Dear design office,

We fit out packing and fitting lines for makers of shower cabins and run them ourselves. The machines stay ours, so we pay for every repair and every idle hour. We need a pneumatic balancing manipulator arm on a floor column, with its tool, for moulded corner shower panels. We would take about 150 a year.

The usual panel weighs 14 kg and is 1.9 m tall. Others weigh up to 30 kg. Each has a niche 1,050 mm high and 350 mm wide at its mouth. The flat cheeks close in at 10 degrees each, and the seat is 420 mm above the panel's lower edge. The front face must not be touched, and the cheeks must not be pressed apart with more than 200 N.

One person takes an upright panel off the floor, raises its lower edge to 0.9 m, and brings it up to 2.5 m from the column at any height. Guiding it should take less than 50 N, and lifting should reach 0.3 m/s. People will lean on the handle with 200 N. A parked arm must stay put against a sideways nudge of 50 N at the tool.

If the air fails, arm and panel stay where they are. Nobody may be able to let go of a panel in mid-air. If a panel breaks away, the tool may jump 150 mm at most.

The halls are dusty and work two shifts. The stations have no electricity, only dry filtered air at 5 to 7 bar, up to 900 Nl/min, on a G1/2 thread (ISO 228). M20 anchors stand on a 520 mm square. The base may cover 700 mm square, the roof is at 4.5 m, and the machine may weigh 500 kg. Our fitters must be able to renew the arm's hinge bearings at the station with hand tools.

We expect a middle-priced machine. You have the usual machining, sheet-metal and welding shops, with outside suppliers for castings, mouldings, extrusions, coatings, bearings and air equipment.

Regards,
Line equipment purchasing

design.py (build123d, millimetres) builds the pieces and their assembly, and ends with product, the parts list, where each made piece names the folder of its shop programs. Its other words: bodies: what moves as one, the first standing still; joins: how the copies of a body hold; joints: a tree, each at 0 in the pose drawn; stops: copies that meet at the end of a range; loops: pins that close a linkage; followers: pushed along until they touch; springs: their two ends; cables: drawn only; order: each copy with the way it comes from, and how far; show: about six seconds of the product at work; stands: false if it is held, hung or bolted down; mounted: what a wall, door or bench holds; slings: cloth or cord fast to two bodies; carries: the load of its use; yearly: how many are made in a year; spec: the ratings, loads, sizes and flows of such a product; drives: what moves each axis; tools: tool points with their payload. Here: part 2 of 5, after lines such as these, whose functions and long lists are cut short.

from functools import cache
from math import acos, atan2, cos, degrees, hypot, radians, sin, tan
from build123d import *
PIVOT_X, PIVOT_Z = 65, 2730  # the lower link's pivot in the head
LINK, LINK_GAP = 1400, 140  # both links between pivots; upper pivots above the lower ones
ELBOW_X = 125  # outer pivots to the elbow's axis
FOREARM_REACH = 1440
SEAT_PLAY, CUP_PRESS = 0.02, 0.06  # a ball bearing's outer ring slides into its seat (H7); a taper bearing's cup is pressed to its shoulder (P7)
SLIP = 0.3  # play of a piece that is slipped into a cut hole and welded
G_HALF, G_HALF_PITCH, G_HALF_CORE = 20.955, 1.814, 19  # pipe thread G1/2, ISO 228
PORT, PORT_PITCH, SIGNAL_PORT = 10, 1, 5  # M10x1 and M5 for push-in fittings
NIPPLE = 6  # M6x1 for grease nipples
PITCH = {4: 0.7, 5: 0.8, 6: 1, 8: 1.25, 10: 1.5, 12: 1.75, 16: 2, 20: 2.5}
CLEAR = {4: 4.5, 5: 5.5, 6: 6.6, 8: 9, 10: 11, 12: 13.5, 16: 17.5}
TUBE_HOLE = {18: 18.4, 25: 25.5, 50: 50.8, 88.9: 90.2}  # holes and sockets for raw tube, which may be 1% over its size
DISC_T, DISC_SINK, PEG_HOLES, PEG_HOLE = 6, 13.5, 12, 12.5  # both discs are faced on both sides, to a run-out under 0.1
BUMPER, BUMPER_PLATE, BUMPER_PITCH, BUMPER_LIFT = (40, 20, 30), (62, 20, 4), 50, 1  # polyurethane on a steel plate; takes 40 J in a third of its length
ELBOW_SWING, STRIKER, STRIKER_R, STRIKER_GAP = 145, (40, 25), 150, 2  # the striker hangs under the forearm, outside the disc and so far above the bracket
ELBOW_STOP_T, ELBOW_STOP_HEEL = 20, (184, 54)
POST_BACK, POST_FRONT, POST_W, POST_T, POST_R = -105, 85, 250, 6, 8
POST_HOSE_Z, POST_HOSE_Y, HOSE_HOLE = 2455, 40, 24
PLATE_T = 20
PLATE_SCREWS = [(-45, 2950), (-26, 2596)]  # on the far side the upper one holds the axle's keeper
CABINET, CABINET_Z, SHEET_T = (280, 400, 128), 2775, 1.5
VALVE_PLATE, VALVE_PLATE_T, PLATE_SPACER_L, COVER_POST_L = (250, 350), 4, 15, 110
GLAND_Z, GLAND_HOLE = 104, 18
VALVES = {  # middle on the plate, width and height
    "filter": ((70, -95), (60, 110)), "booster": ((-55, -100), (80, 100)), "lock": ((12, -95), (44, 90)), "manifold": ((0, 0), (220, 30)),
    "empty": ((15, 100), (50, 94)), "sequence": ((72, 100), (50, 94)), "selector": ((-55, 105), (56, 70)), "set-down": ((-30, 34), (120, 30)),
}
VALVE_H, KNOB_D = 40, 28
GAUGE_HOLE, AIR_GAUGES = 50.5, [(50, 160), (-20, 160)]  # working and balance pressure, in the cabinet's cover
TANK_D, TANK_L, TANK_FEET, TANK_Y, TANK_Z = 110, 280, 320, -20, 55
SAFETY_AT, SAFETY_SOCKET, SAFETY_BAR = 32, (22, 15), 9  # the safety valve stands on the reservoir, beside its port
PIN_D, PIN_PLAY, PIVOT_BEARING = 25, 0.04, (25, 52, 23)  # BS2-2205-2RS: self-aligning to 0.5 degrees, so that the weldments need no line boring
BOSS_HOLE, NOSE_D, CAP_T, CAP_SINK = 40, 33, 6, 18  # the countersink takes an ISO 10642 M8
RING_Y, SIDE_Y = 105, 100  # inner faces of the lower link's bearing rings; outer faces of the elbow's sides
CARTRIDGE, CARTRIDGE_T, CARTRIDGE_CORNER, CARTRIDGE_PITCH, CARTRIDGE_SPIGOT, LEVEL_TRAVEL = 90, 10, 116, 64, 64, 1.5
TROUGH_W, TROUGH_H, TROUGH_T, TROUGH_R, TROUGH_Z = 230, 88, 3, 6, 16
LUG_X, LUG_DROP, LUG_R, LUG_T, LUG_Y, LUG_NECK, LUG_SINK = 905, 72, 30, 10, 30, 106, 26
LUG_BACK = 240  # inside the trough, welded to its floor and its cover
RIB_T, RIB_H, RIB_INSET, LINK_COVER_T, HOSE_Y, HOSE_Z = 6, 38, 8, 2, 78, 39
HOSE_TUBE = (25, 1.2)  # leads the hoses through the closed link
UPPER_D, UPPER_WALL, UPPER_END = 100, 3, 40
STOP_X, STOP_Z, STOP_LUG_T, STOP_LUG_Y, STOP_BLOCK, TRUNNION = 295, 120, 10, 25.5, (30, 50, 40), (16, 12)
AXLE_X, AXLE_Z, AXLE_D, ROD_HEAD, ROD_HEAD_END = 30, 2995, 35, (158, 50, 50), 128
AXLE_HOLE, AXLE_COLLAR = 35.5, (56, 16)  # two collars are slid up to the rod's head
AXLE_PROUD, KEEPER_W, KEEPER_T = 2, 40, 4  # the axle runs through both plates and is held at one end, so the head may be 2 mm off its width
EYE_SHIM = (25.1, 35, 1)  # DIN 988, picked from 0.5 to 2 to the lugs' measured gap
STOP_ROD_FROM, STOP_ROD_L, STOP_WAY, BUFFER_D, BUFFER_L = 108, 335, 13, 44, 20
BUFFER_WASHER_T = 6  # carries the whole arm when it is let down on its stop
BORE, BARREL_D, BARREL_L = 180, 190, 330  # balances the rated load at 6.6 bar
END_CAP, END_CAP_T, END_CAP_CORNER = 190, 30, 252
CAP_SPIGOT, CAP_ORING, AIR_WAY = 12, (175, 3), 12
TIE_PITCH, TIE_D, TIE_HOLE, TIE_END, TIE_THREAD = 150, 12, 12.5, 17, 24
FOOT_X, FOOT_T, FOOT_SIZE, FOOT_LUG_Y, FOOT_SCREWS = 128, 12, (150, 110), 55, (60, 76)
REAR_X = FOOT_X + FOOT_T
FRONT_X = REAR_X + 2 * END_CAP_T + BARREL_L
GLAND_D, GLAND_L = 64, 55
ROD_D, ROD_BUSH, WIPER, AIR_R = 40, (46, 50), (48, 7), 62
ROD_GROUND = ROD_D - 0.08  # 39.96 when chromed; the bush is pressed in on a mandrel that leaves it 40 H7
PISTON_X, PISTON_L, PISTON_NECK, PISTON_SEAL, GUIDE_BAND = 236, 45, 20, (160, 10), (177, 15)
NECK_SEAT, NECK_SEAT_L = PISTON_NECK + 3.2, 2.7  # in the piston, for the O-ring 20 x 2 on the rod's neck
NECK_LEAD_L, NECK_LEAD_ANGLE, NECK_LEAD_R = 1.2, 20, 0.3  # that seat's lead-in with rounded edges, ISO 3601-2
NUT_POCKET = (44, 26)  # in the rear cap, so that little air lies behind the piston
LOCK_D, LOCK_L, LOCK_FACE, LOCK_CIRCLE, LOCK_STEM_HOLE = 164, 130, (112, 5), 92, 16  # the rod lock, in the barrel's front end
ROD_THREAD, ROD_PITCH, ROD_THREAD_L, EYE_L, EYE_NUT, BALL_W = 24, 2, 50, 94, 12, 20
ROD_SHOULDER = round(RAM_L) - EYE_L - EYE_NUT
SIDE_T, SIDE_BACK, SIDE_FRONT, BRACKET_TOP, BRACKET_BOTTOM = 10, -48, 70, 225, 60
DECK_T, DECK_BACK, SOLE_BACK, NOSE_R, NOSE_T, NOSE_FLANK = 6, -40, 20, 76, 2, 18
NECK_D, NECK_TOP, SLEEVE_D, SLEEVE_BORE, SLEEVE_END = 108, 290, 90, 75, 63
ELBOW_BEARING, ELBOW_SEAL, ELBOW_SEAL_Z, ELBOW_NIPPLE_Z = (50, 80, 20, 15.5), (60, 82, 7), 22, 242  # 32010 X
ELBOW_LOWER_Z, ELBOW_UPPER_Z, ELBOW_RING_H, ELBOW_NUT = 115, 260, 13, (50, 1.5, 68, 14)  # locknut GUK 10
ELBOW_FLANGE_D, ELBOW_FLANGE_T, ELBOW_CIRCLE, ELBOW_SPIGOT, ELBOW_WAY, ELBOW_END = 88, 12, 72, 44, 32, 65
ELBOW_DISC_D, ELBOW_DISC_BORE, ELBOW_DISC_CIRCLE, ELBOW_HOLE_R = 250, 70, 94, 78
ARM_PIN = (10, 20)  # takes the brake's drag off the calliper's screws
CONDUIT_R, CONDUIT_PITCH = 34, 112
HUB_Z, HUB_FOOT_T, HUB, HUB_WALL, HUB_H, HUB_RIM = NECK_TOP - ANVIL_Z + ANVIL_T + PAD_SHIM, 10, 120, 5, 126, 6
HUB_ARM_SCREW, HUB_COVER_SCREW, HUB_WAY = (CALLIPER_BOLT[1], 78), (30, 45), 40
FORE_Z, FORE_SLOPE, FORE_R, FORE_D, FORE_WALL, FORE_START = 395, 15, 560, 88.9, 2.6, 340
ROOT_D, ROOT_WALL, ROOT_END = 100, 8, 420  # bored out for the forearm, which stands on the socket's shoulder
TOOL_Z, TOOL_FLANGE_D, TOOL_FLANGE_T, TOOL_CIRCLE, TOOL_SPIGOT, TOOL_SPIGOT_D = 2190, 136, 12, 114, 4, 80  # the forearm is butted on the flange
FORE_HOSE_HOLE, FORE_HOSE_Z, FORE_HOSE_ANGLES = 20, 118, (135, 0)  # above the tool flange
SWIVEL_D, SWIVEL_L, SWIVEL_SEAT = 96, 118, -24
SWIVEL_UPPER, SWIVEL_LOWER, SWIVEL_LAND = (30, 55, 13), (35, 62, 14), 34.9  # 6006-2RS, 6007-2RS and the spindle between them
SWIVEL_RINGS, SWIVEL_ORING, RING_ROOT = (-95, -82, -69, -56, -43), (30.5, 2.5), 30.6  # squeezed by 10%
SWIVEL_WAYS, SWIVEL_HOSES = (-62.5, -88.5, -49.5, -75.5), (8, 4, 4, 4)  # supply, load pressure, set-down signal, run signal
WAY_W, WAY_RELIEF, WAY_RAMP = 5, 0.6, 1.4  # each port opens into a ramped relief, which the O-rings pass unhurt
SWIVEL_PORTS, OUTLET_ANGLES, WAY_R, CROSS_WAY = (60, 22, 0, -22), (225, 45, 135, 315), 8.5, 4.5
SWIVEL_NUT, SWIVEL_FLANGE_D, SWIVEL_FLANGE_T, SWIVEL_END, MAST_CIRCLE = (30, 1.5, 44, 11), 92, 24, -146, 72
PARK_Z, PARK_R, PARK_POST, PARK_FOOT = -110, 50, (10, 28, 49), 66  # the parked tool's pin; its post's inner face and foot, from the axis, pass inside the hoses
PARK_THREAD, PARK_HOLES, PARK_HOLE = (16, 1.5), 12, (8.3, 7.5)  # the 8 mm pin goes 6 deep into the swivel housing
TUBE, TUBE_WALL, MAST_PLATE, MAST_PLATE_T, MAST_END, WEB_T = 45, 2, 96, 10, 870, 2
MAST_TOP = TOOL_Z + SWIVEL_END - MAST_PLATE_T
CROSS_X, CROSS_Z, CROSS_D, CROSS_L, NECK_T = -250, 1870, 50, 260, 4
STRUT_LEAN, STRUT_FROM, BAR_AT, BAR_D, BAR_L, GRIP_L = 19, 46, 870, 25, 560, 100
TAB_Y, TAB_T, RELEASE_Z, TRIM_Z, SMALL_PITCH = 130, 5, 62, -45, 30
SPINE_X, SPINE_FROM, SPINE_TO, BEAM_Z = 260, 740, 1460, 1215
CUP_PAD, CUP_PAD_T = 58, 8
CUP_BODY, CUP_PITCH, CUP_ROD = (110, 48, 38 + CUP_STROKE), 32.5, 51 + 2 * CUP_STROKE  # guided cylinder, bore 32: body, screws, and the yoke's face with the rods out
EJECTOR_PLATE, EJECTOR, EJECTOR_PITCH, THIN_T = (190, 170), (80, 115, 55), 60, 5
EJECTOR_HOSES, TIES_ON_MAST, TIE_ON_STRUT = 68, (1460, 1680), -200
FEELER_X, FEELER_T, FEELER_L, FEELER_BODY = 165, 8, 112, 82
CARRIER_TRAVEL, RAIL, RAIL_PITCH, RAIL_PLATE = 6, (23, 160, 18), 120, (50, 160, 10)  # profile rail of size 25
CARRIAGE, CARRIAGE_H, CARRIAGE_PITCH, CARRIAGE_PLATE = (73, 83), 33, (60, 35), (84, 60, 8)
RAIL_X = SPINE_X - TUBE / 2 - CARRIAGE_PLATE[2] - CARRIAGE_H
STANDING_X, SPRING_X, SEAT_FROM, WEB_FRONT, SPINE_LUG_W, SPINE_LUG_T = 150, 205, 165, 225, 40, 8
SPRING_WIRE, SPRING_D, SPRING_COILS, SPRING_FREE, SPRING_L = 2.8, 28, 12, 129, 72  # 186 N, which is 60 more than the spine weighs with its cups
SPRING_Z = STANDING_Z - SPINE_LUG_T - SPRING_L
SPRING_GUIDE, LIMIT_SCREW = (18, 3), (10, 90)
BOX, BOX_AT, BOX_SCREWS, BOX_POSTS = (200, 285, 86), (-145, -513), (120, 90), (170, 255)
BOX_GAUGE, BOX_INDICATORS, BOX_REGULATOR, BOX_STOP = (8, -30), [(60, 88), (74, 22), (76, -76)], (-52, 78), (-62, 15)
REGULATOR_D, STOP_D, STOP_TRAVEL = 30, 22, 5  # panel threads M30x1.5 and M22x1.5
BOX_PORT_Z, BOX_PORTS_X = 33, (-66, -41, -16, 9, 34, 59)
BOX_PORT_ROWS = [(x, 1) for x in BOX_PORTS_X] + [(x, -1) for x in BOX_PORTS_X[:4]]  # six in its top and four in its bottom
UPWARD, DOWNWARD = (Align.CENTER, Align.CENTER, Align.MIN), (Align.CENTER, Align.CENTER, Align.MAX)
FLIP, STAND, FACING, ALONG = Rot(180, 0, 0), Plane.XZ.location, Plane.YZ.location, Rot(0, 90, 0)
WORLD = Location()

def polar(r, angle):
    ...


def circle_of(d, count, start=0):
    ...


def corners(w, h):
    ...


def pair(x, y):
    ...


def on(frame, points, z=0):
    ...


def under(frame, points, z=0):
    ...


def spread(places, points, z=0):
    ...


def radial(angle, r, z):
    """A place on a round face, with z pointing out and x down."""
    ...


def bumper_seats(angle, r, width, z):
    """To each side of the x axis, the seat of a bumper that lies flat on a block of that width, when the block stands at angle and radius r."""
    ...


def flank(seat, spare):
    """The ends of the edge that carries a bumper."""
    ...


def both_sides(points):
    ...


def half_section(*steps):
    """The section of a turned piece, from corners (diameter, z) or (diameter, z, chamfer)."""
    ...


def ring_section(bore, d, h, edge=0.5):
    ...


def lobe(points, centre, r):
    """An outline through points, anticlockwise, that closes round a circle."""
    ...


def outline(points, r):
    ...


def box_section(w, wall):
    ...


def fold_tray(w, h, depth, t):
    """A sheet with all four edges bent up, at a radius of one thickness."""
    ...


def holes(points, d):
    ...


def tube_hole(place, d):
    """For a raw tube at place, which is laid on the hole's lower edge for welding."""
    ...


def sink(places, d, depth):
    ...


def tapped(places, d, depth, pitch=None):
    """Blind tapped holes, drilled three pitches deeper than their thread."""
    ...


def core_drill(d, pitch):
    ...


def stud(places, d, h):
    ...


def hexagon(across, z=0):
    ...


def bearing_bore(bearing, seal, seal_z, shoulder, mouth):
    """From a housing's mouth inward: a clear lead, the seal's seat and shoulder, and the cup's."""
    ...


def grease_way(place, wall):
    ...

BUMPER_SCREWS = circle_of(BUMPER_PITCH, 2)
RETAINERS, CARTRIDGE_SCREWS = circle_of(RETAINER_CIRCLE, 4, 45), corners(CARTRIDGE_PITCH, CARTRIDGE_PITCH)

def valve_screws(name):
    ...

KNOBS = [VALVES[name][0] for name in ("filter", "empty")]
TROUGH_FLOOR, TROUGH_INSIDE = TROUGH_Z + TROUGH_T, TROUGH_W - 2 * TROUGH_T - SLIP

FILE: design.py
@cache
def make_cylinder_lug():
    floor = LUG_DROP + TROUGH_FLOOR
    side = [(LUG_NECK / 2, floor - TROUGH_T), (LUG_NECK / 2, floor), (LUG_BACK / 2, floor), (LUG_BACK / 2, floor + RIB_H + LINK_COVER_T + 3)]
    with BuildPart() as p:
        extrude(lobe([*side, *[(-x, y) for x, y in reversed(side)]], (0, 0), LUG_R), LUG_T)
        with Locations((0, 0, LUG_T)):
            CounterSinkHole(PIN_D / 2, LUG_SINK / 2, counter_sink_angle=90)
    return p.part


@cache
def make_eye_spacer():
    with BuildPart() as p:
        revolve(ring_section(PIN_D + 0.2, 30, LUG_Y - BALL_W / 2 - EYE_SHIM[2]))
    return p.part


@cache
def make_upper_link():
    with BuildPart() as p:
        with BuildSketch(Plane.YZ.offset(-UPPER_END)):
            Circle(UPPER_D / 2)
            Circle(UPPER_D / 2 - UPPER_WALL, mode=Mode.SUBTRACT)
        extrude(amount=LINK + 2 * UPPER_END)
        holes([Pos(x, 0, 0) * STAND for x in (0, LINK)], BOSS_HOLE)
    return p.part


@cache
def make_stop_lug():
    foot = (UPPER_D ** 2 / 4 - STOP_LUG_Y ** 2) ** 0.5 - STOP_Z
    with BuildPart() as p:
        extrude(lobe([(-45, foot), (45, foot)], (0, 0), 26), STOP_LUG_T)
        Hole((TRUNNION[0] + SLIP) / 2)
    return p.part


@cache
def make_stop_block():
    with BuildPart() as p:
        Box(*STOP_BLOCK)
        holes([ALONG], STOP_WAY)
        holes([STAND], 12)
    return p.part


@cache
def make_buffer_washer():
    with BuildPart() as p:
        with BuildSketch():
            Circle(BUFFER_D / 2)
        extrude(amount=BUFFER_WASHER_T)
        Hole(CLEAR[12] / 2)
    return p.part


@cache
def make_stop_axle():
    """z from its far end; the near one is tapped too, for a puller."""
    length = POST_W + 2 * PLATE_T + AXLE_PROUD
    with BuildPart() as p:
        revolve(half_section((0, 0), (AXLE_D, 0, 1), (AXLE_D, length, 1), (0, length)))
        tapped([Pos(0, 0, length), FLIP], 12, 20)
    return p.part


@cache
def make_axle_keeper():
    """Drawn about the axle."""
    screw = Vector(PLATE_SCREWS[0]) - Vector(AXLE_X, AXLE_Z)
    with BuildPart() as p:
        with BuildSketch():
            SlotCenterPoint(screw / 2, screw, KEEPER_W)
        extrude(amount=KEEPER_T)
        Hole(CLEAR[12] / 2)
        holes([screw], CLEAR[8])
    return p.part


@cache
def make_stop_rod_head():
    with BuildPart() as p:
        with Locations((ROD_HEAD_END, 0, 0)):
            Box(*ROD_HEAD, align=(Align.MAX, Align.CENTER, Align.CENTER))
        holes([STAND], AXLE_HOLE)
        tapped([Pos(ROD_HEAD_END, 0, 0) * ALONG], 12, ROD_HEAD_END - STOP_ROD_FROM + 3)
    return p.part


# ================================================================ lift cylinder; round pieces lie along z
TIES, LOCK_SCREWS = corners(TIE_PITCH, TIE_PITCH), circle_of(LOCK_CIRCLE, 4, 45)
RAM_PORT = Pos(-END_CAP / 2, 0, END_CAP_T / 2) * Rot(0, -90, 0)
CAP_RING_Z = END_CAP_T + CAP_SPIGOT / 2
SEAL_Z, BAND_Z = 6, 24


def end_cap_spigot():
    """From the barrel's seat to the spigot's end, with the groove for its O-ring."""
    d, root, end = BORE - 0.2, CAP_ORING[0], END_CAP_T + CAP_SPIGOT
    return [(END_CAP_CORNER, END_CAP_T), (d, END_CAP_T), (d, CAP_RING_Z - 2), (root, CAP_RING_Z - 2), (root, CAP_RING_Z + 2), (d, CAP_RING_Z + 2), (d, end, 1)]


@cache
def make_rear_cap():
    top, deep = END_CAP_T + CAP_SPIGOT, END_CAP / 2 - AIR_R + 8
    with BuildPart() as p:
        revolve(half_section((0, 0), (END_CAP_CORNER, 0), *end_cap_spigot(), (0, top)))
        Box(END_CAP, END_CAP, 200, mode=Mode.INTERSECT)
        holes(TIES, TIE_HOLE)
        sink([Pos(0, 0, top)], *NUT_POCKET)
        tapped(under(WORLD, corners(*FOOT_SCREWS)), 10, 21)
        sink([RAM_PORT], G_HALF, 16)
        sink([RAM_PORT], G_HALF_CORE, deep)
        with Locations(RAM_PORT * Pos(0, 0, -deep) * FLIP):  # the drill's point
            Cone(G_HALF_CORE / 2, 0, 0.3 * G_HALF_CORE, align=UPWARD, mode=Mode.SUBTRACT)
        sink([Pos(-AIR_R, 0, top)], AIR_WAY, top - END_CAP_T / 2)
    return p.part


@cache
def make_front_cap():
    top, way = END_CAP_T + CAP_SPIGOT, ROD_D + 1
    with BuildPart() as p:
        revolve(half_section(
            (WIPER[0], -GLAND_L, 0.5), (GLAND_D, -GLAND_L, 1), (GLAND_D, 0), (END_CAP_CORNER, 0), *end_cap_spigot(), (ROD_BUSH[0], top, 0.5),
            (ROD_BUSH[0], top - ROD_BUSH[1]), (way, top - ROD_BUSH[1]), (way, WIPER[1] - GLAND_L), (WIPER[0], WIPER[1] - GLAND_L)))
        Box(END_CAP, END_CAP, 200, mode=Mode.INTERSECT)
        holes(TIES, TIE_HOLE)
        holes(LOCK_SCREWS, CLEAR[10])
        holes([(-AIR_R, 0)], LOCK_STEM_HOLE)
        holes([(0, AIR_R)], PORT - PORT_PITCH)  # the rod's side breathes through a silencer
        sink([Pos(0, AIR_R, 0) * FLIP], PORT, 11)
    return p.part


@cache
def make_barrel():
    with BuildPart() as p:
        revolve(half_section((BORE, 0, 1), (BARREL_D, 0, 0.5), (BARREL_D, BARREL_L, 0.5), (BORE, BARREL_L, 1)))
    return p.part


@cache
def make_piston():
    d, (seal, seal_w), (band, band_w) = BORE - 0.8, PISTON_SEAL, GUIDE_BAND
    mouth, floor = NECK_SEAT + 2 * NECK_LEAD_L * tan(radians(NECK_LEAD_ANGLE)), PISTON_L - NECK_SEAT_L
    section = half_section(
        (PISTON_NECK + 0.1, 0, 0.5), (d, 0, 1), (d, SEAL_Z), (seal, SEAL_Z), (seal, SEAL_Z + seal_w + 0.2), (d, SEAL_Z + seal_w + 0.2),
        (d, BAND_Z), (band, BAND_Z), (band, BAND_Z + band_w + 0.2), (d, BAND_Z + band_w + 0.2), (d, PISTON_L, 1),
        (mouth, PISTON_L), (NECK_SEAT, PISTON_L - NECK_LEAD_L), (NECK_SEAT, floor), (PISTON_NECK + 0.1, floor)).face()
    lead_in = section.vertices().sort_by_distance((mouth / 2, 0, PISTON_L))[:2]
    with BuildPart() as p:
        revolve(section.fillet_2d(NECK_LEAD_R, lead_in))
    return p.part


@cache
def make_piston_rod():
    """z as along the cylinder, from the piston's rear face."""
    tail, front, end = -27, ROD_SHOULDER - PISTON_X, ROD_SHOULDER - PISTON_X + ROD_THREAD_L
    with BuildPart() as p:
        revolve(half_section(
            (0, tail), (PISTON_NECK, tail, 1.5), (PISTON_NECK, 2), (16.5, 2), (16.5, 7), (PISTON_NECK, 7), (PISTON_NECK, PISTON_L), (ROD_GROUND, PISTON_L, 0.5),
            (ROD_GROUND, front, 1.5), (21, front), (21, front + 4), (ROD_THREAD, front + 4), (ROD_THREAD, end, 1.5), (0, end)))
    return p.part


@cache
def make_tie_rod():
    with BuildPart() as p:
        revolve(half_section((0, -TIE_END), (TIE_D, -TIE_END, 1.2), (TIE_D, FRONT_X - REAR_X + TIE_END, 1.2), (0, FRONT_X - REAR_X + TIE_END)))
    return p.part


@cache
def make_foot_plate():
    with BuildPart() as p:
        with BuildSketch():
            RectangleRounded(*FOOT_SIZE, 8)
        extrude(amount=FOOT_T)
        holes(corners(*FOOT_SCREWS), CLEAR[10])
    return p.part


@cache
def make_foot_lug():
    with BuildPart() as p:
        extrude(lobe([(FOOT_X, -45), (FOOT_X, 45)], (0, 0), 30), LUG_T)
        Hole(BOSS_HOLE / 2)
    return p.part


# ================================================================ elbow
ELBOW_DISC_SCREWS, HUB_SCREWS = circle_of(ELBOW_DISC_CIRCLE, 6), circle_of(ELBOW_CIRCLE, 8, 22.5)
ELBOW_DISC_HOLES = circle_of(2 * ELBOW_HOLE_R, PEG_HOLES, 180 / PEG_HOLES)
CONDUIT_SCREWS = pair(0, CONDUIT_PITCH / 2)
ELBOW_RING_Z = ELBOW_LOWER_Z - ELBOW_BEARING[2] - ELBOW_RING_H
FLANK_START = polar(NOSE_R, 90 - NOSE_FLANK)
FLANK_END = (SIDE_FRONT - ELBOW_X, FLANK_START[1] + (FLANK_START[0] + ELBOW_X - SIDE_FRONT) * tan(radians(NOSE_FLANK)))
LEVEL_SCREW = Pos(SIDE_BACK, LINK_GAP, SIDE_T / 2) * Rot(0, -90, 0)
ELBOW_NIPPLE = radial(-90, NECK_D / 2, ELBOW_NIPPLE_Z)
ELBOW_SEATS = bumper_seats(180 - ELBOW_SWING, STRIKER_R, STRIKER[1], ELBOW_STOP_T / 2)


@cache
def make_elbow_side():
    with BuildPart() as p:
        extrude(lobe([(SIDE_FRONT, BRACKET_BOTTOM), (SIDE_FRONT, BRACKET_TOP), (SIDE_BACK + 8, BRACKET_TOP), (SIDE_BACK, BRACKET_TOP - 8), (SIDE_BACK, BRACKET_BOTTOM)], (0, 0), 34), SIDE_T)
        Hole(BOSS_HOLE / 2)
        with BuildSketch():  # the cartridge shifts in this slot to set the elbow plumb
            with Locations((0, LINK_GAP)):
                SlotCenterToCenter(2 * LEVEL_TRAVEL, CARTRIDGE_SPIGOT + 0.3)
        extrude(amount=SIDE_T, mode=Mode.SUBTRACT)
        holes([(u, LINK_GAP + v) for u, v in CARTRIDGE_SCREWS], 8)
        sink([LEVEL_SCREW], 6, -SIDE_BACK)
    return p.part


def deck(end):
    (x, y), back, inner = FLANK_END, end - ELBOW_X, SIDE_Y - SIDE_T
    return lobe([(x, y), (x, inner), (back, inner), (back, -inner), (x, -inner), (x, -y)], (0, 0), NOSE_R)


@cache
def make_elbow_deck():
    with BuildPart() as p:
        extrude(deck(DECK_BACK), DECK_T)
        Hole((SLEEVE_D + SLIP) / 2)
    return p.part


@cache
def make_elbow_sole():
    with BuildPart() as p:
        extrude(deck(SOLE_BACK), DECK_T)
        Hole((SLEEVE_D + SLIP) / 2)
        holes(CONDUIT_SCREWS, 5)
    return p.part


@cache
def make_elbow_stop():
    """Drawn about the elbow's axis, with x toward the head."""
    with BuildPart() as p:
        extrude(outline(both_sides([*flank(ELBOW_SEATS[0], 2), ELBOW_STOP_HEEL])[::-1], 2), ELBOW_STOP_T)
        tapped(spread(ELBOW_SEATS, BUMPER_SCREWS), 5, 10)
    return p.part


@cache
def make_elbow_nose():
    (x, y), (dx, dy) = FLANK_END, polar(NOSE_T, 90 - NOSE_FLANK)
    with BuildPart() as p:
        with BuildSketch():
            add(lobe([(x + dx, y + dy), (x, y), (x, -y), (x + dx, -y - dy)], (0, 0), NOSE_R + NOSE_T))
            add(lobe([(x, y), (x, -y)], (0, 0), NOSE_R), mode=Mode.SUBTRACT)
        extrude(amount=BRACKET_TOP - BRACKET_BOTTOM)
    return p.part


@cache
def make_elbow_housing():
    lower, upper = (bearing_bore(ELBOW_BEARING, ELBOW_SEAL, ELBOW_SEAL_Z, *ends) for ends in ((ELBOW_LOWER_Z, SLEEVE_END), (ELBOW_UPPER_Z, NECK_TOP)))
    with BuildPart() as p:
        revolve(half_section(
            (SLEEVE_D, SLEEVE_END, 1), (SLEEVE_D, BRACKET_TOP), (NECK_D, BRACKET_TOP, 0.5), (NECK_D, NECK_TOP, 0.5), *upper,
            (SLEEVE_BORE, ELBOW_UPPER_Z), (SLEEVE_BORE, ELBOW_LOWER_Z), *lower[::-1]))
        tapped(on(WORLD, ELBOW_DISC_SCREWS, NECK_TOP), 6, 13)
        grease_way(ELBOW_NIPPLE, (NECK_D - SLEEVE_BORE) / 2)
    return p.part


@cache
def make_elbow_spindle():
    d, shoulder, under_flange, relief = ELBOW_BEARING[0], ELBOW_UPPER_Z + ELBOW_BEARING[2], HUB_Z - ELBOW_FLANGE_T, ELBOW_RING_Z + 2
    with BuildPart() as p:
        revolve(half_section(
            (ELBOW_WAY, ELBOW_END, 1), (d, ELBOW_END, 1.2), (d, relief), (d - 2.5, relief), (d - 2.5, relief + 4), (d, relief + 4), (d, shoulder),
            (ELBOW_SEAL[0], shoulder, 1), (ELBOW_SEAL[0], under_flange), (ELBOW_FLANGE_D, under_flange, 0.5), (ELBOW_FLANGE_D, HUB_Z, 0.5),
            (ELBOW_SPIGOT, HUB_Z), (ELBOW_SPIGOT, HUB_Z + 4, 1), (ELBOW_WAY, HUB_Z + 4, 1)))
        sink(on(WORLD, HUB_SCREWS, HUB_Z), 8, ELBOW_FLANGE_T)
    return p.part


@cache
def make_elbow_seal_ring():
    with BuildPart() as p:
        revolve(ring_section(ELBOW_BEARING[0] + 0.1, ELBOW_SEAL[0], ELBOW_RING_H, 1))
    return p.part


@cache
def make_elbow_disc():
    with BuildPart() as p:
        Cylinder(ELBOW_DISC_D / 2, DISC_T, align=UPWARD)
        Hole(ELBOW_DISC_BORE / 2)
        holes(ELBOW_DISC_HOLES, PEG_HOLE)  # left empty; no stop bears on this disc
        with Locations(*on(WORLD, ELBOW_DISC_SCREWS, DISC_T)):
            CounterSinkHole(CLEAR[6] / 2, DISC_SINK / 2, counter_sink_angle=90)  # ISO 10642 M6
    return p.part


# ================================================================ forearm
HUB_ARM_SCREWS = [(x, HUB_ARM_SCREW[1]) for x in (HUB_ARM_SCREW[0], -HUB_ARM_SCREW[0])]
HUB_BASE = HUB_Z + HUB_FOOT_T
HUB_COVER_SCREWS = [Pos(-HUB / 2, y, HUB_COVER_SCREW[1]) * Rot(0, -90, 0) for y in (HUB_COVER_SCREW[0], -HUB_COVER_SCREW[0])]
HUB_WAY_Z = round(FORE_Z - HUB / 2 * tan(radians(FORE_SLOPE))) - HUB_BASE
TOOL_SCREWS = circle_of(TOOL_CIRCLE, 6, 30)
FORE_CORNER = (FOREARM_REACH, 0, FORE_Z - FOREARM_REACH * tan(radians(FORE_SLOPE)))
FORE_FIRST = (FORE_START * cos(radians(FORE_SLOPE)), 0, FORE_Z - FORE_START * sin(radians(FORE_SLOPE)))
FORE_LAST = (FOREARM_REACH, 0, TOOL_Z - PIVOT_Z + TOOL_FLANGE_T)
FORE_HOSE_HOLES = [Pos(FOREARM_REACH, 0, TOOL_Z - PIVOT_Z) * radial(a, FORE_D / 2, FORE_HOSE_Z) for a in FORE_HOSE_ANGLES]


@cache
def make_hub_foot():
    half, ear = HUB / 2 + HUB_RIM, HUB_ARM_SCREW[1] + 14
    with BuildPart() as p:
        extrude(outline([(-half, -half), (half, -half), (half, half), (28, ear), (-28, ear), (-half, half)], 12), HUB_FOOT_T)
        Hole((ELBOW_SPIGOT + SLIP) / 2)
        holes(HUB_SCREWS + HUB_ARM_SCREWS, CLEAR[8])
        holes([(0, HUB_ARM_SCREW[1])], ARM_PIN[0])
    return p.part


@cache
def make_hub():
    with BuildPart() as p:
        extrude(box_section(HUB, HUB_WALL), HUB_H)
        sink([radial(0, HUB / 2, HUB_WAY_Z)], HUB_WAY, HUB_WALL)
        sink(HUB_COVER_SCREWS, 5, HUB_WALL)
    return p.part


@cache
def make_hub_top():
    """Takes the forearm's pull across the hub; the screws below drop in through it."""
    inside = HUB - 2 * HUB_WALL - SLIP
    with BuildPart() as p:
        with BuildSketch():
            RectangleRounded(inside, inside, HUB_WALL + 1)
        extrude(amount=HUB_WALL)
        holes(HUB_SCREWS, 15)
        Hole(HUB_WAY / 2)
    return p.part


@cache
def make_hub_cover():
    """Shuts the hub's top and runs down its back."""
    t, edge, drop = SHEET_T, -HUB / 2 - SHEET_T, HUB_H - 10
    with BuildPart() as p:
        with BuildSketch(Plane.XZ) as section:
            Polygon((HUB / 2, HUB_H + t), (HUB / 2, HUB_H + 2 * t), (edge, HUB_H + 2 * t), (edge, HUB_H - drop), (edge + t, HUB_H - drop), (edge + t, HUB_H + t), align=None)
            for corner, r in (((edge, HUB_H + 2 * t), 2 * t), ((edge + t, HUB_H + t), t)):
                fillet(section.vertices().sort_by_distance(corner)[0], r)
        extrude(amount=HUB / 2, both=True)
        sink([place * Pos(0, 0, t) for place in HUB_COVER_SCREWS], CLEAR[5], t)
    return p.part


ROOT_START = HUB / 2 / cos(radians(FORE_SLOPE))
STRIKER_L = FORE_Z - STRIKER_R * tan(radians(FORE_SLOPE)) - ROOT_D / 2 / cos(radians(FORE_SLOPE)) - BRACKET_TOP - STRIKER_GAP


@cache
def make_forearm_root():
    """z along the forearm, x downward."""
    bore, socket = ROOT_D - 2 * ROOT_WALL, TUBE_HOLE[FORE_D]
    with BuildPart() as p:
        revolve(half_section((bore, 0), (ROOT_D, 0), (ROOT_D, ROOT_END), (socket, ROOT_END, 1), (socket, FORE_START), (bore, FORE_START)))
        split(bisect_by=Plane(Pos(0, 0, ROOT_START) * Rot(0, -FORE_SLOPE, 0)))
    return p.part


@cache
def make_striker():
    with BuildPart() as p:
        Box(*STRIKER, 2 * STRIKER_L, align=UPWARD)
        split(bisect_by=Plane(Pos(0, 0, STRIKER_L) * Rot(0, FORE_SLOPE, 0)), keep=Keep.BOTTOM)
    return p.part


@cache
def make_forearm():
    with BuildPart() as p:
        with BuildLine() as path:
            FilletPolyline(FORE_FIRST, FORE_CORNER, FORE_LAST, radius=FORE_R)
        with BuildSketch(Plane(FORE_FIRST, z_dir=Vector(FORE_CORNER) - Vector(FORE_FIRST))):
            Circle(FORE_D / 2)
            Circle(FORE_D / 2 - FORE_WALL, mode=Mode.SUBTRACT)
        sweep(path=path.line)
        sink(FORE_HOSE_HOLES, FORE_HOSE_HOLE, 12)
    return p.part


@cache
def make_forearm_flange():
    with BuildPart() as p:
        Cylinder(TOOL_FLANGE_D / 2, TOOL_FLANGE_T, align=UPWARD)
        Hole((TOOL_SPIGOT_D + SLIP) / 2)
        holes(TOOL_SCREWS, 10)
    return p.part


# ================================================================ tool swivel
MAST_SCREWS = circle_of(MAST_CIRCLE, 4)
OUTLET_Z = SWIVEL_END + SWIVEL_FLANGE_T / 2
SWIVEL_INLETS = [radial(a, SWIVEL_D / 2, z) for a, z in zip(SWIVEL_PORTS, SWIVEL_WAYS)]
SWIVEL_OUTLETS = [radial(a, SWIVEL_FLANGE_D / 2, OUTLET_Z) for a in OUTLET_ANGLES]
WAY_PLUGS = under(WORLD, [polar(WAY_R, a) for a in OUTLET_ANGLES], SWIVEL_END - 3)


def air_ports(places, depth):
    """The supply's port and the three signals', each drilled on to that depth."""
    sink(places[:1], PORT, 11)
    sink(places[:1], PORT - PORT_PITCH, 16)
    sink(places[:1], CROSS_WAY, depth)
    sink(places[1:], SIGNAL_PORT, 8)
    sink(places[1:], core_drill(SIGNAL_PORT, PITCH[SIGNAL_PORT]), depth)

@cache
def make_swivel_housing():
    way, upper, lower, shoulder = SWIVEL_LAND + 0.2, SWIVEL_UPPER[1] + SEAT_PLAY, SWIVEL_LOWER[1] + SEAT_PLAY, SWIVEL_LOWER[2] - SWIVEL_L + 0.2
    relief = [(way, WAY_W / 2 + WAY_RAMP), (way + 2 * WAY_RELIEF, WAY_W / 2), (way + 2 * WAY_RELIEF, -WAY_W / 2), (way, -WAY_W / 2 - WAY_RAMP)]
    with BuildPart() as p:
        revolve(half_section(
            (lower, -SWIVEL_L, 0.5), (SWIVEL_D, -SWIVEL_L, 1), (SWIVEL_D, -TOOL_FLANGE_T), (TOOL_FLANGE_D, -TOOL_FLANGE_T, 0.5), (TOOL_FLANGE_D, 0, 0.5),
            (TOOL_SPIGOT_D, 0), (TOOL_SPIGOT_D, TOOL_SPIGOT, 1), (upper, TOOL_SPIGOT, 0.5), (upper, SWIVEL_SEAT), (upper - 7, SWIVEL_SEAT), (upper - 7, SWIVEL_SEAT - 2),
            (way, SWIVEL_SEAT - 2, 1), *[(d, z + rise) for z in sorted(SWIVEL_WAYS, reverse=True) for d, rise in relief],
            (way, shoulder + 5), (way + 2, shoulder + 2), (lower - 8, shoulder + 2), (lower - 8, shoulder), (lower, shoulder)))
        holes(TOOL_SCREWS, CLEAR[10])
        air_ports(SWIVEL_INLETS, SWIVEL_D / 2 - 10)
        sink([radial(360 * k / PARK_HOLES, SWIVEL_D / 2, PARK_Z) for k in range(PARK_HOLES)], *PARK_HOLE)
    return p.part


@cache
def make_swivel_spindle():
    """Four air passages, each a groove between O-rings, a cross hole and a drilling down to the flange."""
    d, seat, neck, flange_top = SWIVEL_LAND, SWIVEL_LOWER[0] + 0.01, SWIVEL_UPPER[0], SWIVEL_END + SWIVEL_FLANGE_T
    seat_end, nut_z = SWIVEL_LOWER[2] - SWIVEL_L + 1, SWIVEL_SEAT + SWIVEL_UPPER[2]
    grooves = sorted([(z, RING_ROOT, 3.2) for z in SWIVEL_RINGS] + [(z, 32, WAY_W) for z in SWIVEL_WAYS])
    with BuildPart() as p:
        revolve(half_section(
            (0, SWIVEL_END - 3), (30, SWIVEL_END - 3, 0.5), (30, SWIVEL_END), (SWIVEL_FLANGE_D, SWIVEL_END, 0.5), (SWIVEL_FLANGE_D, flange_top, 1),
            (42, flange_top), (42, -SWIVEL_L), (seat, -SWIVEL_L), (seat, seat_end), (d, seat_end + 1),
            *[corner for z, root, w in grooves for corner in ((d, z - w / 2), (root, z - w / 2), (root, z + w / 2), (d, z + w / 2))],
            (d, SWIVEL_SEAT, 0.3), (neck, SWIVEL_SEAT), (neck, nut_z - 4.1), (neck - 2.4, nut_z - 4.1), (neck - 2.4, nut_z - 0.9), (neck, nut_z - 0.9),
            (neck, nut_z + SWIVEL_NUT[3] + 2, 1.2), (0, nut_z + SWIVEL_NUT[3] + 2)))
        tapped(under(WORLD, MAST_SCREWS, SWIVEL_END), 8, 14)
        air_ports(SWIVEL_OUTLETS, SWIVEL_FLANGE_D / 2 - WAY_R)
        sink(WAY_PLUGS, 10, 11)
        for plug, angle, z in zip(WAY_PLUGS, OUTLET_ANGLES, SWIVEL_WAYS):
            sink([plug], core_drill(10, PITCH[10]), z - SWIVEL_END + 5.5)
            sink([radial(angle, d / 2, z)], CROSS_WAY, d / 2 - WAY_R)
    return p.part


# ================================================================ gripper
def frame_tube(length):
    with BuildPart() as p:
        extrude(box_section(TUBE, TUBE_WALL), length)
    return p.part


@cache
def make_mast():
    return frame_tube(MAST_TOP - MAST_END)


@cache
def make_spine():
    return frame_tube(SPINE_TO - SPINE_FROM)


@cache
def make_beam():
    return frame_tube(RAIL_X - RAIL_PLATE[2] - TUBE / 2)


@cache
def make_strut():
    """z up from the handlebar."""
    with BuildPart() as p:
        with BuildSketch(Plane.XY.offset(-28)):
            add(box_section(TUBE, TUBE_WALL))
        extrude(amount=BAR_AT - STRUT_FROM + 28)
        tube_hole(STAND, BAR_D)
    return p.part


@cache
def make_mast_plate():
    with BuildPart() as p:
        Cylinder(MAST_PLATE / 2, MAST_PLATE_T, align=UPWARD)
        Box(PARK_FOOT, PARK_POST[1], MAST_PLATE_T, align=(Align.MAX, Align.CENTER, Align.MIN))  # carries the park post
        Hole(15 + SLIP / 2)
        holes(MAST_SCREWS, CLEAR[8])
    return p.part


@cache
def make_park_post():
    with BuildPart() as p:
        Box(*PARK_POST, align=UPWARD)
        holes([Pos(0, 0, PARK_Z - SWIVEL_END) * ALONG], PARK_THREAD[0])
    return p.part


@cache
def make_neck_plate():
    """Joins mast, cross tube and strut; drawn about the cross tube."""
    mast, top, edge = -CROSS_X, MAST_TOP - CROSS_Z - 22, TUBE / 2 - 7
    tail = [(Rot(0, 0, -STRUT_LEAN) * Pos(x, -125)).position for x in (-edge, edge)]
    with BuildPart() as p:
        extrude(lobe([*[(v.X, v.Y) for v in tail], (55, -30), (mast + edge, 20), (mast + edge, top), (mast - 40, top)], (0, 0), CROSS_D / 2 + 12), NECK_T)
        tube_hole(WORLD, CROSS_D)
    return p.part


def round_tube(d, length):
    with BuildPart() as p:
        Cylinder(d / 2, length)
        Hole(d / 2 - TUBE_WALL)
    return p.part


@cache
def make_cross_tube():
    return round_tube(CROSS_D, CROSS_L)


@cache
def make_handlebar():
    return round_tube(BAR_D, BAR_L)


@cache
def make_web_plate():
    top, bottom = SPRING_Z - MAST_END, SPINE_FROM - MAST_END + 15
    with BuildPart() as p:
        extrude(outline([(-120, 60), (-90, 0), (SPINE_X - 90, bottom), (WEB_FRONT, bottom), (WEB_FRONT, top), (-120, top)], 10), WEB_T)
    return p.part


RAIL_SCREWS, CARRIAGE_SCREWS = pair(0, RAIL_PITCH / 2), corners(*CARRIAGE_PITCH)
SPRING_GUIDE_L = LIMIT_SCREW[1] - CARRIER_TRAVEL


def flat(size, points, d):
    with BuildPart() as p:
        with BuildSketch():
            RectangleRounded(*size[:2], 4)
        extrude(amount=size[2])
        holes(points, d)
    return p.part


@cache
def make_rail_plate():
    return flat(RAIL_PLATE, RAIL_SCREWS, CLEAR[6])


@cache
def make_carriage_plate():
    return flat(CARRIAGE_PLATE, CARRIAGE_SCREWS, CLEAR[8])


def spring_plate(start, end, width):
    """Drawn about the spring."""
    with BuildSketch() as sketch:
        with Locations(((start + end) / 2 - SPRING_X, 0)):
            RectangleRounded(end - start, width, 2)
    return sketch.sketch


@cache
def make_spring_seat():
    with BuildPart() as p:
        extrude(spring_plate(SEAT_FROM, WEB_FRONT, TUBE), SPINE_LUG_T)
        Hole(TUBE_HOLE[SPRING_GUIDE[0]] / 2)
    return p.part


@cache
def make_spine_lug():
    with BuildPart() as p:
        extrude(spring_plate(STANDING_X - SPINE_LUG_W / 2, SPINE_X - TUBE / 2, SPINE_LUG_W), SPINE_LUG_T)
        holes([(0, 0), (STANDING_X - SPRING_X, 0)], 8)
    return p.part


@cache
def make_spring_guide():
    """The spine's lug stands on its top, and the limit screw's head rises against its foot."""
    return make_sleeve(SPRING_GUIDE[0] - 2 * SPRING_GUIDE[1], SPRING_GUIDE[0], SPRING_GUIDE_L)


@cache
def make_carrier_spring():
    return make_sleeve(SPRING_D - 2 * SPRING_WIRE, SPRING_D, SPRING_L)


CUP_SCREWS = corners(CUP_PITCH, CUP_PITCH)
EJECTOR_SCREWS = circle_of(EJECTOR_PITCH + 10, 2)


@cache
def make_cup_pad():
    with BuildPart() as p:
        with BuildSketch():
            RectangleRounded(CUP_PAD, CUP_PAD, 5)
        extrude(amount=CUP_PAD_T)
        holes(CUP_SCREWS, 5)
    return p.part


@cache
def make_ejector_plate():
    with BuildPart() as p:
        with BuildSketch():
            RectangleRounded(*EJECTOR_PLATE, 45)
        extrude(amount=THIN_T)
        holes(EJECTOR_SCREWS, 5)
        holes(circle_of(2 * EJECTOR_HOSES, 2), HOSE_HOLE)  # hoses pass to the cups
    return p.part


@cache
def make_feeler_plate():
    with BuildPart() as p:
        with BuildSketch():
            with Locations(((FEELER_X - SPINE_X) / 2, 0)):
                RectangleRounded(SPINE_X - FEELER_X + 58, 58, 10)
        extrude(amount=FEELER_T)
        holes([(0, 0), (FEELER_X - SPINE_X, 0)], 8)
    return p.part


@cache
def make_valve_tab():
    with BuildPart() as p:
        with BuildSketch():
            with Locations((0, (RELEASE_Z + TRIM_Z) / 2)):
                RectangleRounded(46, RELEASE_Z - TRIM_Z + 44, 10)
        extrude(amount=TAB_T)
        tube_hole(WORLD, BAR_D)
        holes([(x, z) for z in (RELEASE_Z, TRIM_Z) for x, _ in circle_of(SMALL_PITCH, 2)], 5)
    return p.part


@cache
def make_box_bracket():
    """Drawn about the control box's middle."""
    with BuildPart() as p:
        extrude(outline([(BOX_AT[0] - 15, -40), (-BOX_SCREWS[0] / 2 - 15, -60), (BOX_SCREWS[0] / 2 + 15, -60), (BOX_SCREWS[0] / 2 + 15, 60),
                         (-BOX_SCREWS[0] / 2 - 15, 60), (BOX_AT[0] - 15, 40)], 8), THIN_T)
        holes(corners(*BOX_SCREWS), 5)
    return p.part


BOX_GLANDS = [Pos(x, side * BOX[1] / 2, BOX_PORT_Z) * Rot(-90 * side, 0, 0) for x, side in BOX_PORT_ROWS]
BOX_T = 1


@cache
def make_control_box():
    with BuildPart() as p:
        fold_tray(*BOX, BOX_T)
        holes(corners(*BOX_SCREWS) + corners(*BOX_POSTS), CLEAR[5])
        sink(BOX_GLANDS, GLAND_HOLE, BOX_T)
    return p.part


@cache
def make_control_lid():
    with BuildPart() as p:
        fold_tray(BOX[0] + 2 * BOX_T + 2, BOX[1] + 2 * BOX_T + 2, 14, BOX_T)
        holes(corners(*BOX_POSTS), CLEAR[5])
        holes([(BOX_GAUGE[0], -BOX_GAUGE[1])], GAUGE_HOLE)
        holes([(x, -y) for x, y in BOX_INDICATORS], 16.3)
        holes([(BOX_REGULATOR[0], -BOX_REGULATOR[1])], REGULATOR_D + 0.5)
        holes([(BOX_STOP[0], -BOX_STOP[1])], STOP_D + 0.5)
    return p.part


# ================================================================ bought: fasteners
CAP_HEAD = {5: (8.5, 4), 6: (10, 5), 8: (13, 6), 10: (16, 8), 12: (18, 10)}  # head, key
SHOULDER_SCREWS = {10: (8, 13, 16, 7, 5), 16: (12, 18, 24, 11, 8)}  # ISO 7379: thread, its length, head, its height, key
ACROSS = {6: 10, 8: 13, 12: 18, 16: 24, 20: 30, 24: 36}
NUT_H = {6: 5.2, 8: 6.8, 12: 10.8, 16: 14.8, 20: 18}
WASHER, CRANK_WASHER = {12: (13, 24, 2.5), 16: (17, 30, 3)}, (6.4, 18, 1.6)


def key_socket(across, top, depth):
    extrude(hexagon(across, top), -depth, mode=Mode.SUBTRACT)


def chamfered_hexagon(across, h):
    corner = across * 1.16
    extrude(hexagon(across), h)
    revolve(half_section((0, 0), (across, 0), (corner, across / 16), (corner, h - across / 16), (across, h), (0, h)), mode=Mode.INTERSECT)


@cache
def make_cap_screw(d, length, low_head=0):
    (head, key), h = CAP_HEAD[d], low_head or d
    with BuildPart() as p:
        revolve(half_section((0, -length), (d, -length, 0.6), (d, 0), (head, 0), (head, h, h / 10), (0, h)))
        key_socket(key - 2 if low_head else key, h, 0.55 * h)
    return p.part


@cache
def make_button_screw(d, length, head):
    h = 0.55 * d
    with BuildPart() as p:
        revolve(half_section((0, -length), (d, -length, 0.6), (d, 0), (head, 0), (head, 0.17 * d), (1.7 * d, 0.22 * d), (1.3 * d, 0.44 * d), (0.8 * d, h), (0, h)))
        key_socket(0.62 * d, h, 0.35 * d)
    return p.part


@cache
def make_countersunk_screw(d, length):
    with BuildPart() as p:
        revolve(half_section((0, -length), (d, -length, 0.6), (d, -0.62 * d), (2.24 * d, 0), (0, 0)))
        key_socket(0.64 * d, 0, 0.4 * d)
    return p.part


@cache
def make_hexagon_bolt(d, length):
    with BuildPart() as p:
        chamfered_hexagon(ACROSS[d], round(0.64 * d))
        revolve(half_section((0, -length), (d, -length, 0.6), (d, 0), (0, 0)))
    return p.part


@cache
def make_set_screw(d, length):
    with BuildPart() as p:
        revolve(half_section((0, -length), (d, -length, 0.6), (d, 0), (0, 0)))
        key_socket(d / 2, 0, 0.39 * length)
    return p.part


@cache
def make_nut(d, h=None, across=None):
    with BuildPart() as p:
        chamfered_hexagon(across or ACROSS[d], h or NUT_H[d])
        Hole(d / 2)
    return p.part


@cache
def make_nylon_nut(d):
    h, collar = NUT_H[d], 0.94 * ACROSS[d]
    with BuildPart() as p:
        chamfered_hexagon(ACROSS[d], h)
        revolve(half_section((0, h), (collar, h), (collar, h + 0.3 * d, d / 10), (0, h + 0.3 * d)))
        Hole(d / 2)
    return p.part


@cache
def make_sleeve(bore, d, h):
    with BuildPart() as p:
        Cylinder(d / 2, h, align=UPWARD)
        Hole(bore / 2)
    return p.part


@cache
def make_locknut(d, pitch, outside, h):
    with BuildPart() as p:
        revolve(half_section((d, 0), (outside - 10, 0), (outside, 3), (outside, h), (d, h)))
        with PolarLocations(outside / 2, 4):
            Box(6, 7, 2 * h, mode=Mode.SUBTRACT)
    return p.part


COLLAR_SCREW = radial(0, AXLE_D / 2 + 12, 0)


@cache
def make_axle_collar():
    d, w = AXLE_COLLAR
    with BuildPart() as p:
        revolve(half_section((AXLE_D + 0.05, -w / 2, 0.5), (d, -w / 2, 1), (d, w / 2, 1), (AXLE_D + 0.05, w / 2, 0.5)))
        sink([COLLAR_SCREW], 8, 14)
    return p.part


@cache
def make_shoulder_screw(d, length):
    thread_d, thread_l, head, h, key = SHOULDER_SCREWS[d]
    with BuildPart() as p:
        revolve(half_section((0, -thread_l), (thread_d, -thread_l, 0.6), (thread_d, 0), (d, 0), (d, length), (head, length), (head, length + h, 1), (0, length + h)))
        key_socket(key, length + h, h / 2)
    return p.part


@cache
def make_threaded_rod():
    with BuildPart() as p:
        revolve(half_section((0, -STOP_ROD_L), (12, -STOP_ROD_L, 0.6), (12, 0, 0.6), (0, 0)))
    return p.part


@cache
def make_post(length):
    """A hexagonal spacer, tapped M5 at both ends."""
    with BuildPart() as p:
        extrude(hexagon(8), length)
        sink([Pos(0, 0, length), FLIP], 5, 12)
    return p.part


@cache
def make_standoff(length):
    """A hexagonal spacer with an M6 stud below and a tapped hole above."""
    with BuildPart() as p:
        extrude(hexagon(10), length)
        stud([FLIP], 6, 8)
        sink([Pos(0, 0, length)], 6, 11)
    return p.part


@cache
def make_spring_pin(d, length):
    with BuildPart() as p:
        revolve(ring_section(0.6 * d, d, length, 0.6), revolution_arc=345)
    return p.part


@cache
def make_grease_nipple():
    with BuildPart() as p:
        extrude(hexagon(7), 3)
        revolve(half_section((0, -5.5), (NIPPLE, -5.5), (NIPPLE, 3), (4.5, 4), (4.5, 6), (6.5, 7.5), (4.5, 10.5), (0, 10.5)))
    return p.part


# ================================================================ bought: bearings and seals
def ball_track(bore, d, w, play):
    """Where the balls lie in the inner ring's raceway and tie the two rings together."""
    land = bore + 0.32 * (d - bore) + 2 * play
    return [(land, w / 2 - 3 + play), (land - 3, w / 2 - 2 + play), (land - 3, w / 2 + 2 - play), (land, w / 2 + 3 - play)]


@cache
def make_inner_ring(bore, d, w):
    track = ball_track(bore, d, w, 0)
    with BuildPart() as p:
        revolve(half_section((bore, 0, 0.3), (track[0][0], 0, 0.3), *track, (track[0][0], w, 0.3), (bore, w, 0.3)))
    return p.part


@cache
def make_outer_ring(bore, d, w):
    """With its balls or rollers and its two seals, which lie a little below the faces."""
    track, rim = ball_track(bore, d, w, 0.05), d - 0.2 * (d - bore)
    with BuildPart() as p:
        revolve(half_section((track[0][0], 0.4), (rim, 0.4), (rim, 0), (d, 0, 0.3), (d, w, 0.3), (rim, w), (rim, w - 0.4), (track[0][0], w - 0.4), *track[::-1]))
    return p.part


def raceway(bore, d):
    return bore + 0.6 * (d - bore), bore + 0.84 * (d - bore)


@cache
def make_bearing_cup(bore, d, w, cup_w):
    small, large = raceway(bore, d)
    with BuildPart() as p:
        revolve(half_section((small, 0), (d, 0, 0.6), (d, cup_w, 0.3), (large, cup_w)))
    return p.part


@cache
def make_bearing_cone(bore, d, w, cup_w):
    """The inner ring with its rollers and cage."""
    small, large = raceway(bore, d)
    with BuildPart() as p:
        revolve(half_section((bore, 0, 0.3), (small - 0.1, 0), (large - 0.1, cup_w), (small, w - 1), (small - 4, w), (bore, w, 0.6)))
    return p.part


@cache
def make_lip_seal(bore, d, w):
    with BuildPart() as p:
        revolve(half_section((bore - 0.5, 0.3 * w), (bore + 3, 0), (bore + 6, 0.2 * w), (bore + 6, w - 2), (d - 4, w - 2), (d - 4, 0), (d + 0.3, 0, 0.5), (d + 0.3, w), (bore + 2, w)))
    return p.part


@cache
def make_o_ring(bore, cord):
    with BuildPart() as p:
        Torus((bore + cord) / 2, cord / 2)
    return p.part


@cache
def make_piston_seal():
    root, w = PISTON_SEAL
    with BuildPart() as p:
        revolve(half_section((root, 0), (root + 6, 0), (root + 9, 6), (root + 11, 6), (BORE - 4, 0), (BORE + 2.2, 0), (BORE - 2, w), (root, w)))
    return p.part


@cache
def make_guide_band():
    with BuildPart() as p:
        revolve(ring_section(GUIDE_BAND[0], BORE - 0.1, GUIDE_BAND[1], 0.2), revolution_arc=357)
    return p.part


@cache
def make_wiper():
    with BuildPart() as p:
        revolve(half_section((ROD_D - 0.4, 0), (ROD_D + 3, 0), (WIPER[0] + 0.3, 2), (WIPER[0] + 0.3, WIPER[1]), (ROD_D + 1.5, WIPER[1])))
    return p.part


BELLOWS_X, BELLOWS_CUFF, BELLOWS_FOLDS = FRONT_X + GLAND_L - 18, 18, 14
BELLOWS_L = ROD_SHOULDER - 4 - BELLOWS_X


@cache
def make_bellows():
    start, step = BELLOWS_CUFF + 3, (BELLOWS_L - 2 * BELLOWS_CUFF - 6) / (2 * BELLOWS_FOLDS)
    wave = [(GLAND_D + 10 if k % 2 else GLAND_D - 6, start + k * step) for k in range(2 * BELLOWS_FOLDS + 1)]
    inside = [(GLAND_D - 0.4, 0), (GLAND_D - 0.4, BELLOWS_CUFF + 1), *wave, (ROD_D - 0.2, BELLOWS_L - BELLOWS_CUFF), (ROD_D - 0.2, BELLOWS_L)]
    with BuildPart() as p:
        revolve(half_section(*inside, *[(d + 4, z) for d, z in reversed(inside)]))
    return p.part


@cache
def make_hose_clip(d):
    with BuildPart() as p:
        Cylinder(d / 2 + 0.8, 9, align=UPWARD)
        with Locations((0, d / 2 + 4, 4.5)):
            Box(20, 9, 11)
        Hole(d / 2)
    return p.part


@cache
def make_rod_end():
    """z along the shank, the eye at the origin."""
    with BuildPart() as p:
        Cylinder(32, 17, rotation=(90, 0, 0))
        revolve(half_section((0, -EYE_L), (36, -EYE_L, 1), (36, -42), (17, -28), (0, -28)))
        Sphere(17.8, mode=Mode.SUBTRACT)
        sink([Pos(0, 0, -EYE_L) * FLIP], ROD_THREAD, 48)
    return p.part


@cache
def make_rod_end_ball():
    with BuildPart() as p:
        Sphere(17.75)
        Box(40, 40, BALL_W, mode=Mode.INTERSECT)
        Hole(PIN_D / 2)
    return p.part


@cache
def make_buffer():
    with BuildPart() as p:
        revolve(half_section((11.5, 0), (BUFFER_D, 0, 2), (BUFFER_D, BUFFER_L, 2), (11.5, BUFFER_L)))
    return p.part


@cache
def make_bumper_plate():
    with BuildPart() as p:
        Box(*BUMPER_PLATE, align=UPWARD)
        holes(BUMPER_SCREWS, CLEAR[5])
    return p.part


@cache
def make_bumper():
    with BuildPart() as p:
        Box(*BUMPER, align=UPWARD)
        chamfer(p.edges().group_by(Axis.Z)[-1], 1)
    return p.part


def rail_section(play):
    w, _, h = RAIL
    with BuildSketch(Plane.XZ) as sketch:
        Rectangle(w + 2 * play, h + play, align=(Align.CENTER, Align.MIN))
        with Locations((-w / 2, h - 6), (w / 2, h - 6)):  # the balls' tracks
            Rectangle(6 - 2 * play, 5 - 2 * play, mode=Mode.SUBTRACT)
    return sketch.sketch


@cache
def make_rail():
    """z from its seat, y along it; its screws come from behind."""
    with BuildPart() as p:
        extrude(rail_section(0), RAIL[1] / 2, both=True)
        sink(under(WORLD, RAIL_SCREWS), 6, 12)
    return p.part


@cache
def make_carriage():
    with BuildPart() as p:
        with Locations((0, 0, CARRIAGE_H)):
            Box(48, CARRIAGE[1], CARRIAGE_H - 6, align=DOWNWARD)
            Box(CARRIAGE[0], CARRIAGE_PITCH[1] + 24, 10, align=DOWNWARD)
        extrude(rail_section(0.02), CARRIAGE[1], both=True, mode=Mode.SUBTRACT)
        sink(on(WORLD, CARRIAGE_SCREWS, CARRIAGE_H), 8, 10)
    return p.part


@cache
def make_park_pin():
    """Pulled out and latched, as in work; z = 0 is its seat on the post."""
    d, length = PARK_THREAD[0], PARK_POST[0]
    with BuildPart() as p:
        extrude(hexagon(19), 8)
        revolve(half_section((0, -length), (d, -length, 0.6), (d, 0), (12, 0), (12, 26), (25, 26, 1), (25, 44, 2), (0, 44)))
    return p.part


@cache
def make_grip():
    with BuildPart() as p:
        revolve(half_section((BAR_D - 1, 0), (BAR_D + 9, 0, 2), (BAR_D + 7, GRIP_L / 2), (BAR_D + 9, GRIP_L + 4, 3), (0, GRIP_L + 4), (0, GRIP_L), (BAR_D - 1, GRIP_L)))
    return p.part


@cache
def make_tube_plug(inside, outside, round_tube):
    with BuildPart() as p:
        for size, h in ((outside, 3), (inside + 0.8, -14)):
            with BuildSketch():
                Circle(size / 2) if round_tube else RectangleRounded(size, size, TUBE_WALL + (size - inside) / 2)
            extrude(amount=h)
    return p.part


@cache
def make_grommet(hole, wall):
    """z = 0 is the sheet's outer face."""
    way, lip, rim = hole - 5, hole + 1.5, hole + 5
    with BuildPart() as p:
        revolve(half_section((way, -wall - 1.5), (lip, -wall - 1.5), (lip, -wall), (hole, -wall), (hole, 0), (rim, 0), (rim, 2.5, 1), (way, 2.5)))
    return p.part


@cache
def make_tube_bush():
    """Guards the hoses from the tube's end."""
    d, inside = HOSE_TUBE[0], HOSE_TUBE[0] - 2 * HOSE_TUBE[1]
    with BuildPart() as p:
        revolve(half_section((inside - 2, -6), (inside + 0.4, -6, 0.5), (inside + 0.4, 0), (d, 0), (d, 3, 0.5), (inside - 2, 3, 1)))
    return p.part


TIED_HOSE = TUBE / 2 + 6.5  # from a frame tube's middle to the hoses that are tied along it


@cache
def make_cable_tie():
    """Round a frame tube and the hoses on its +y side."""
    with BuildPart() as p:
        for grown, mode in ((1.2, Mode.ADD), (0, Mode.SUBTRACT)):
            with BuildSketch():
                with Locations((0, TIED_HOSE - TUBE / 2)):
                    RectangleRounded(TUBE + 2 * grown, 2 * TIED_HOSE + 2 * grown, 2 * TUBE_WALL + grown)
            extrude(amount=2.4, both=True, mode=mode)
        with Locations((TUBE / 2 + 3, 0)):
            Box(5, 8, 8)
    return p.part


# ================================================================ bought: air
COLLAR = 8
ELBOW_FITTINGS = {8: (PORT, 7, 13, (20, 0, 13)), 4: (SIGNAL_PORT, 4, 8, (14, 0, 9))}  # by hose: thread, its length, hexagon, mouth
VALVE_PORTS = {  # push-in ports on the front: from each valve's middle, and the hose's diameter
    "filter": {"in": (0, -40, 12), "out": (20, 28, 12)},
    "booster": {"in": (20, 30, 12), "pilot": (-20, 30, 6), "out": (15, -32, 12), "gauge": (30, 0, 4)},
    "lock": {"in": (4, 20, 4), "signal": (-12, 30, 4), "out": (-4, -20, 4)},
    "manifold": {"tool": (-88, 0, 8), "booster": (-54, 0, 12), "empty": (-24, 0, 6), "sequence": (4, 0, 6), "lock": (30, 0, 4), "gauge": (54, 0, 4), "in": (84, 0, 12)},
    "empty": {"in": (0, -35, 6), "out": (0, 35, 6), "gauge": (-15, 28, 4)},
    "selector": {"load": (-11, 18, 4), "empty": (13, -7, 6), "out": (10, -25, 6), "reference": (6, 16, 4)},
    "sequence": {"in": (-2, -36, 6), "pilot": (4, -20, 4), "lock": (-16, -20, 4), "feed": (-17, -4, 4), "reference": (-14, 24, 4), "run": (-5, 38, 4)},
    "set-down": {"out": (-38, 0, 4), "reference": (-19, 0, 4), "sense": (0, 0, 4), "gauge": (19, 0, 4), "feed": (38, 0, 4)},
}


def push_in(places, d=8):
    """Collars of push-in ports for a hose of diameter d."""
    stud(places, d + 6, COLLAR)
    sink([place * Pos(0, 0, COLLAR) for place in places], d, COLLAR - 1)


@cache
def make_valve(name):
    (x, y), (w, h) = VALVES[name]
    with BuildPart() as p:
        with BuildSketch():
            RectangleRounded(w, h, 4)
        extrude(amount=VALVE_H)
        for u, v, d in VALVE_PORTS[name].values():
            push_in([Pos(u, v, VALVE_H)], d)
        holes([(u - x, v - y) for u, v in valve_screws(name)], CLEAR[5])
        if name == "sequence":
            stud([Pos(0, 0, VALVE_H)], 14, 22)  # the whistle
        if (x, y) in KNOBS:
            revolve(half_section((0, VALVE_H), (42, VALVE_H), (42, 70), (KNOB_D, 85), (KNOB_D, COVER_POST_L + 16, 2), (0, COVER_POST_L + 16)))
    return p.part


SAFETY_PORT = Pos(-SAFETY_AT, TANK_L / 2, TANK_D / 2 + 6) * Rot(-90, 0, 0)
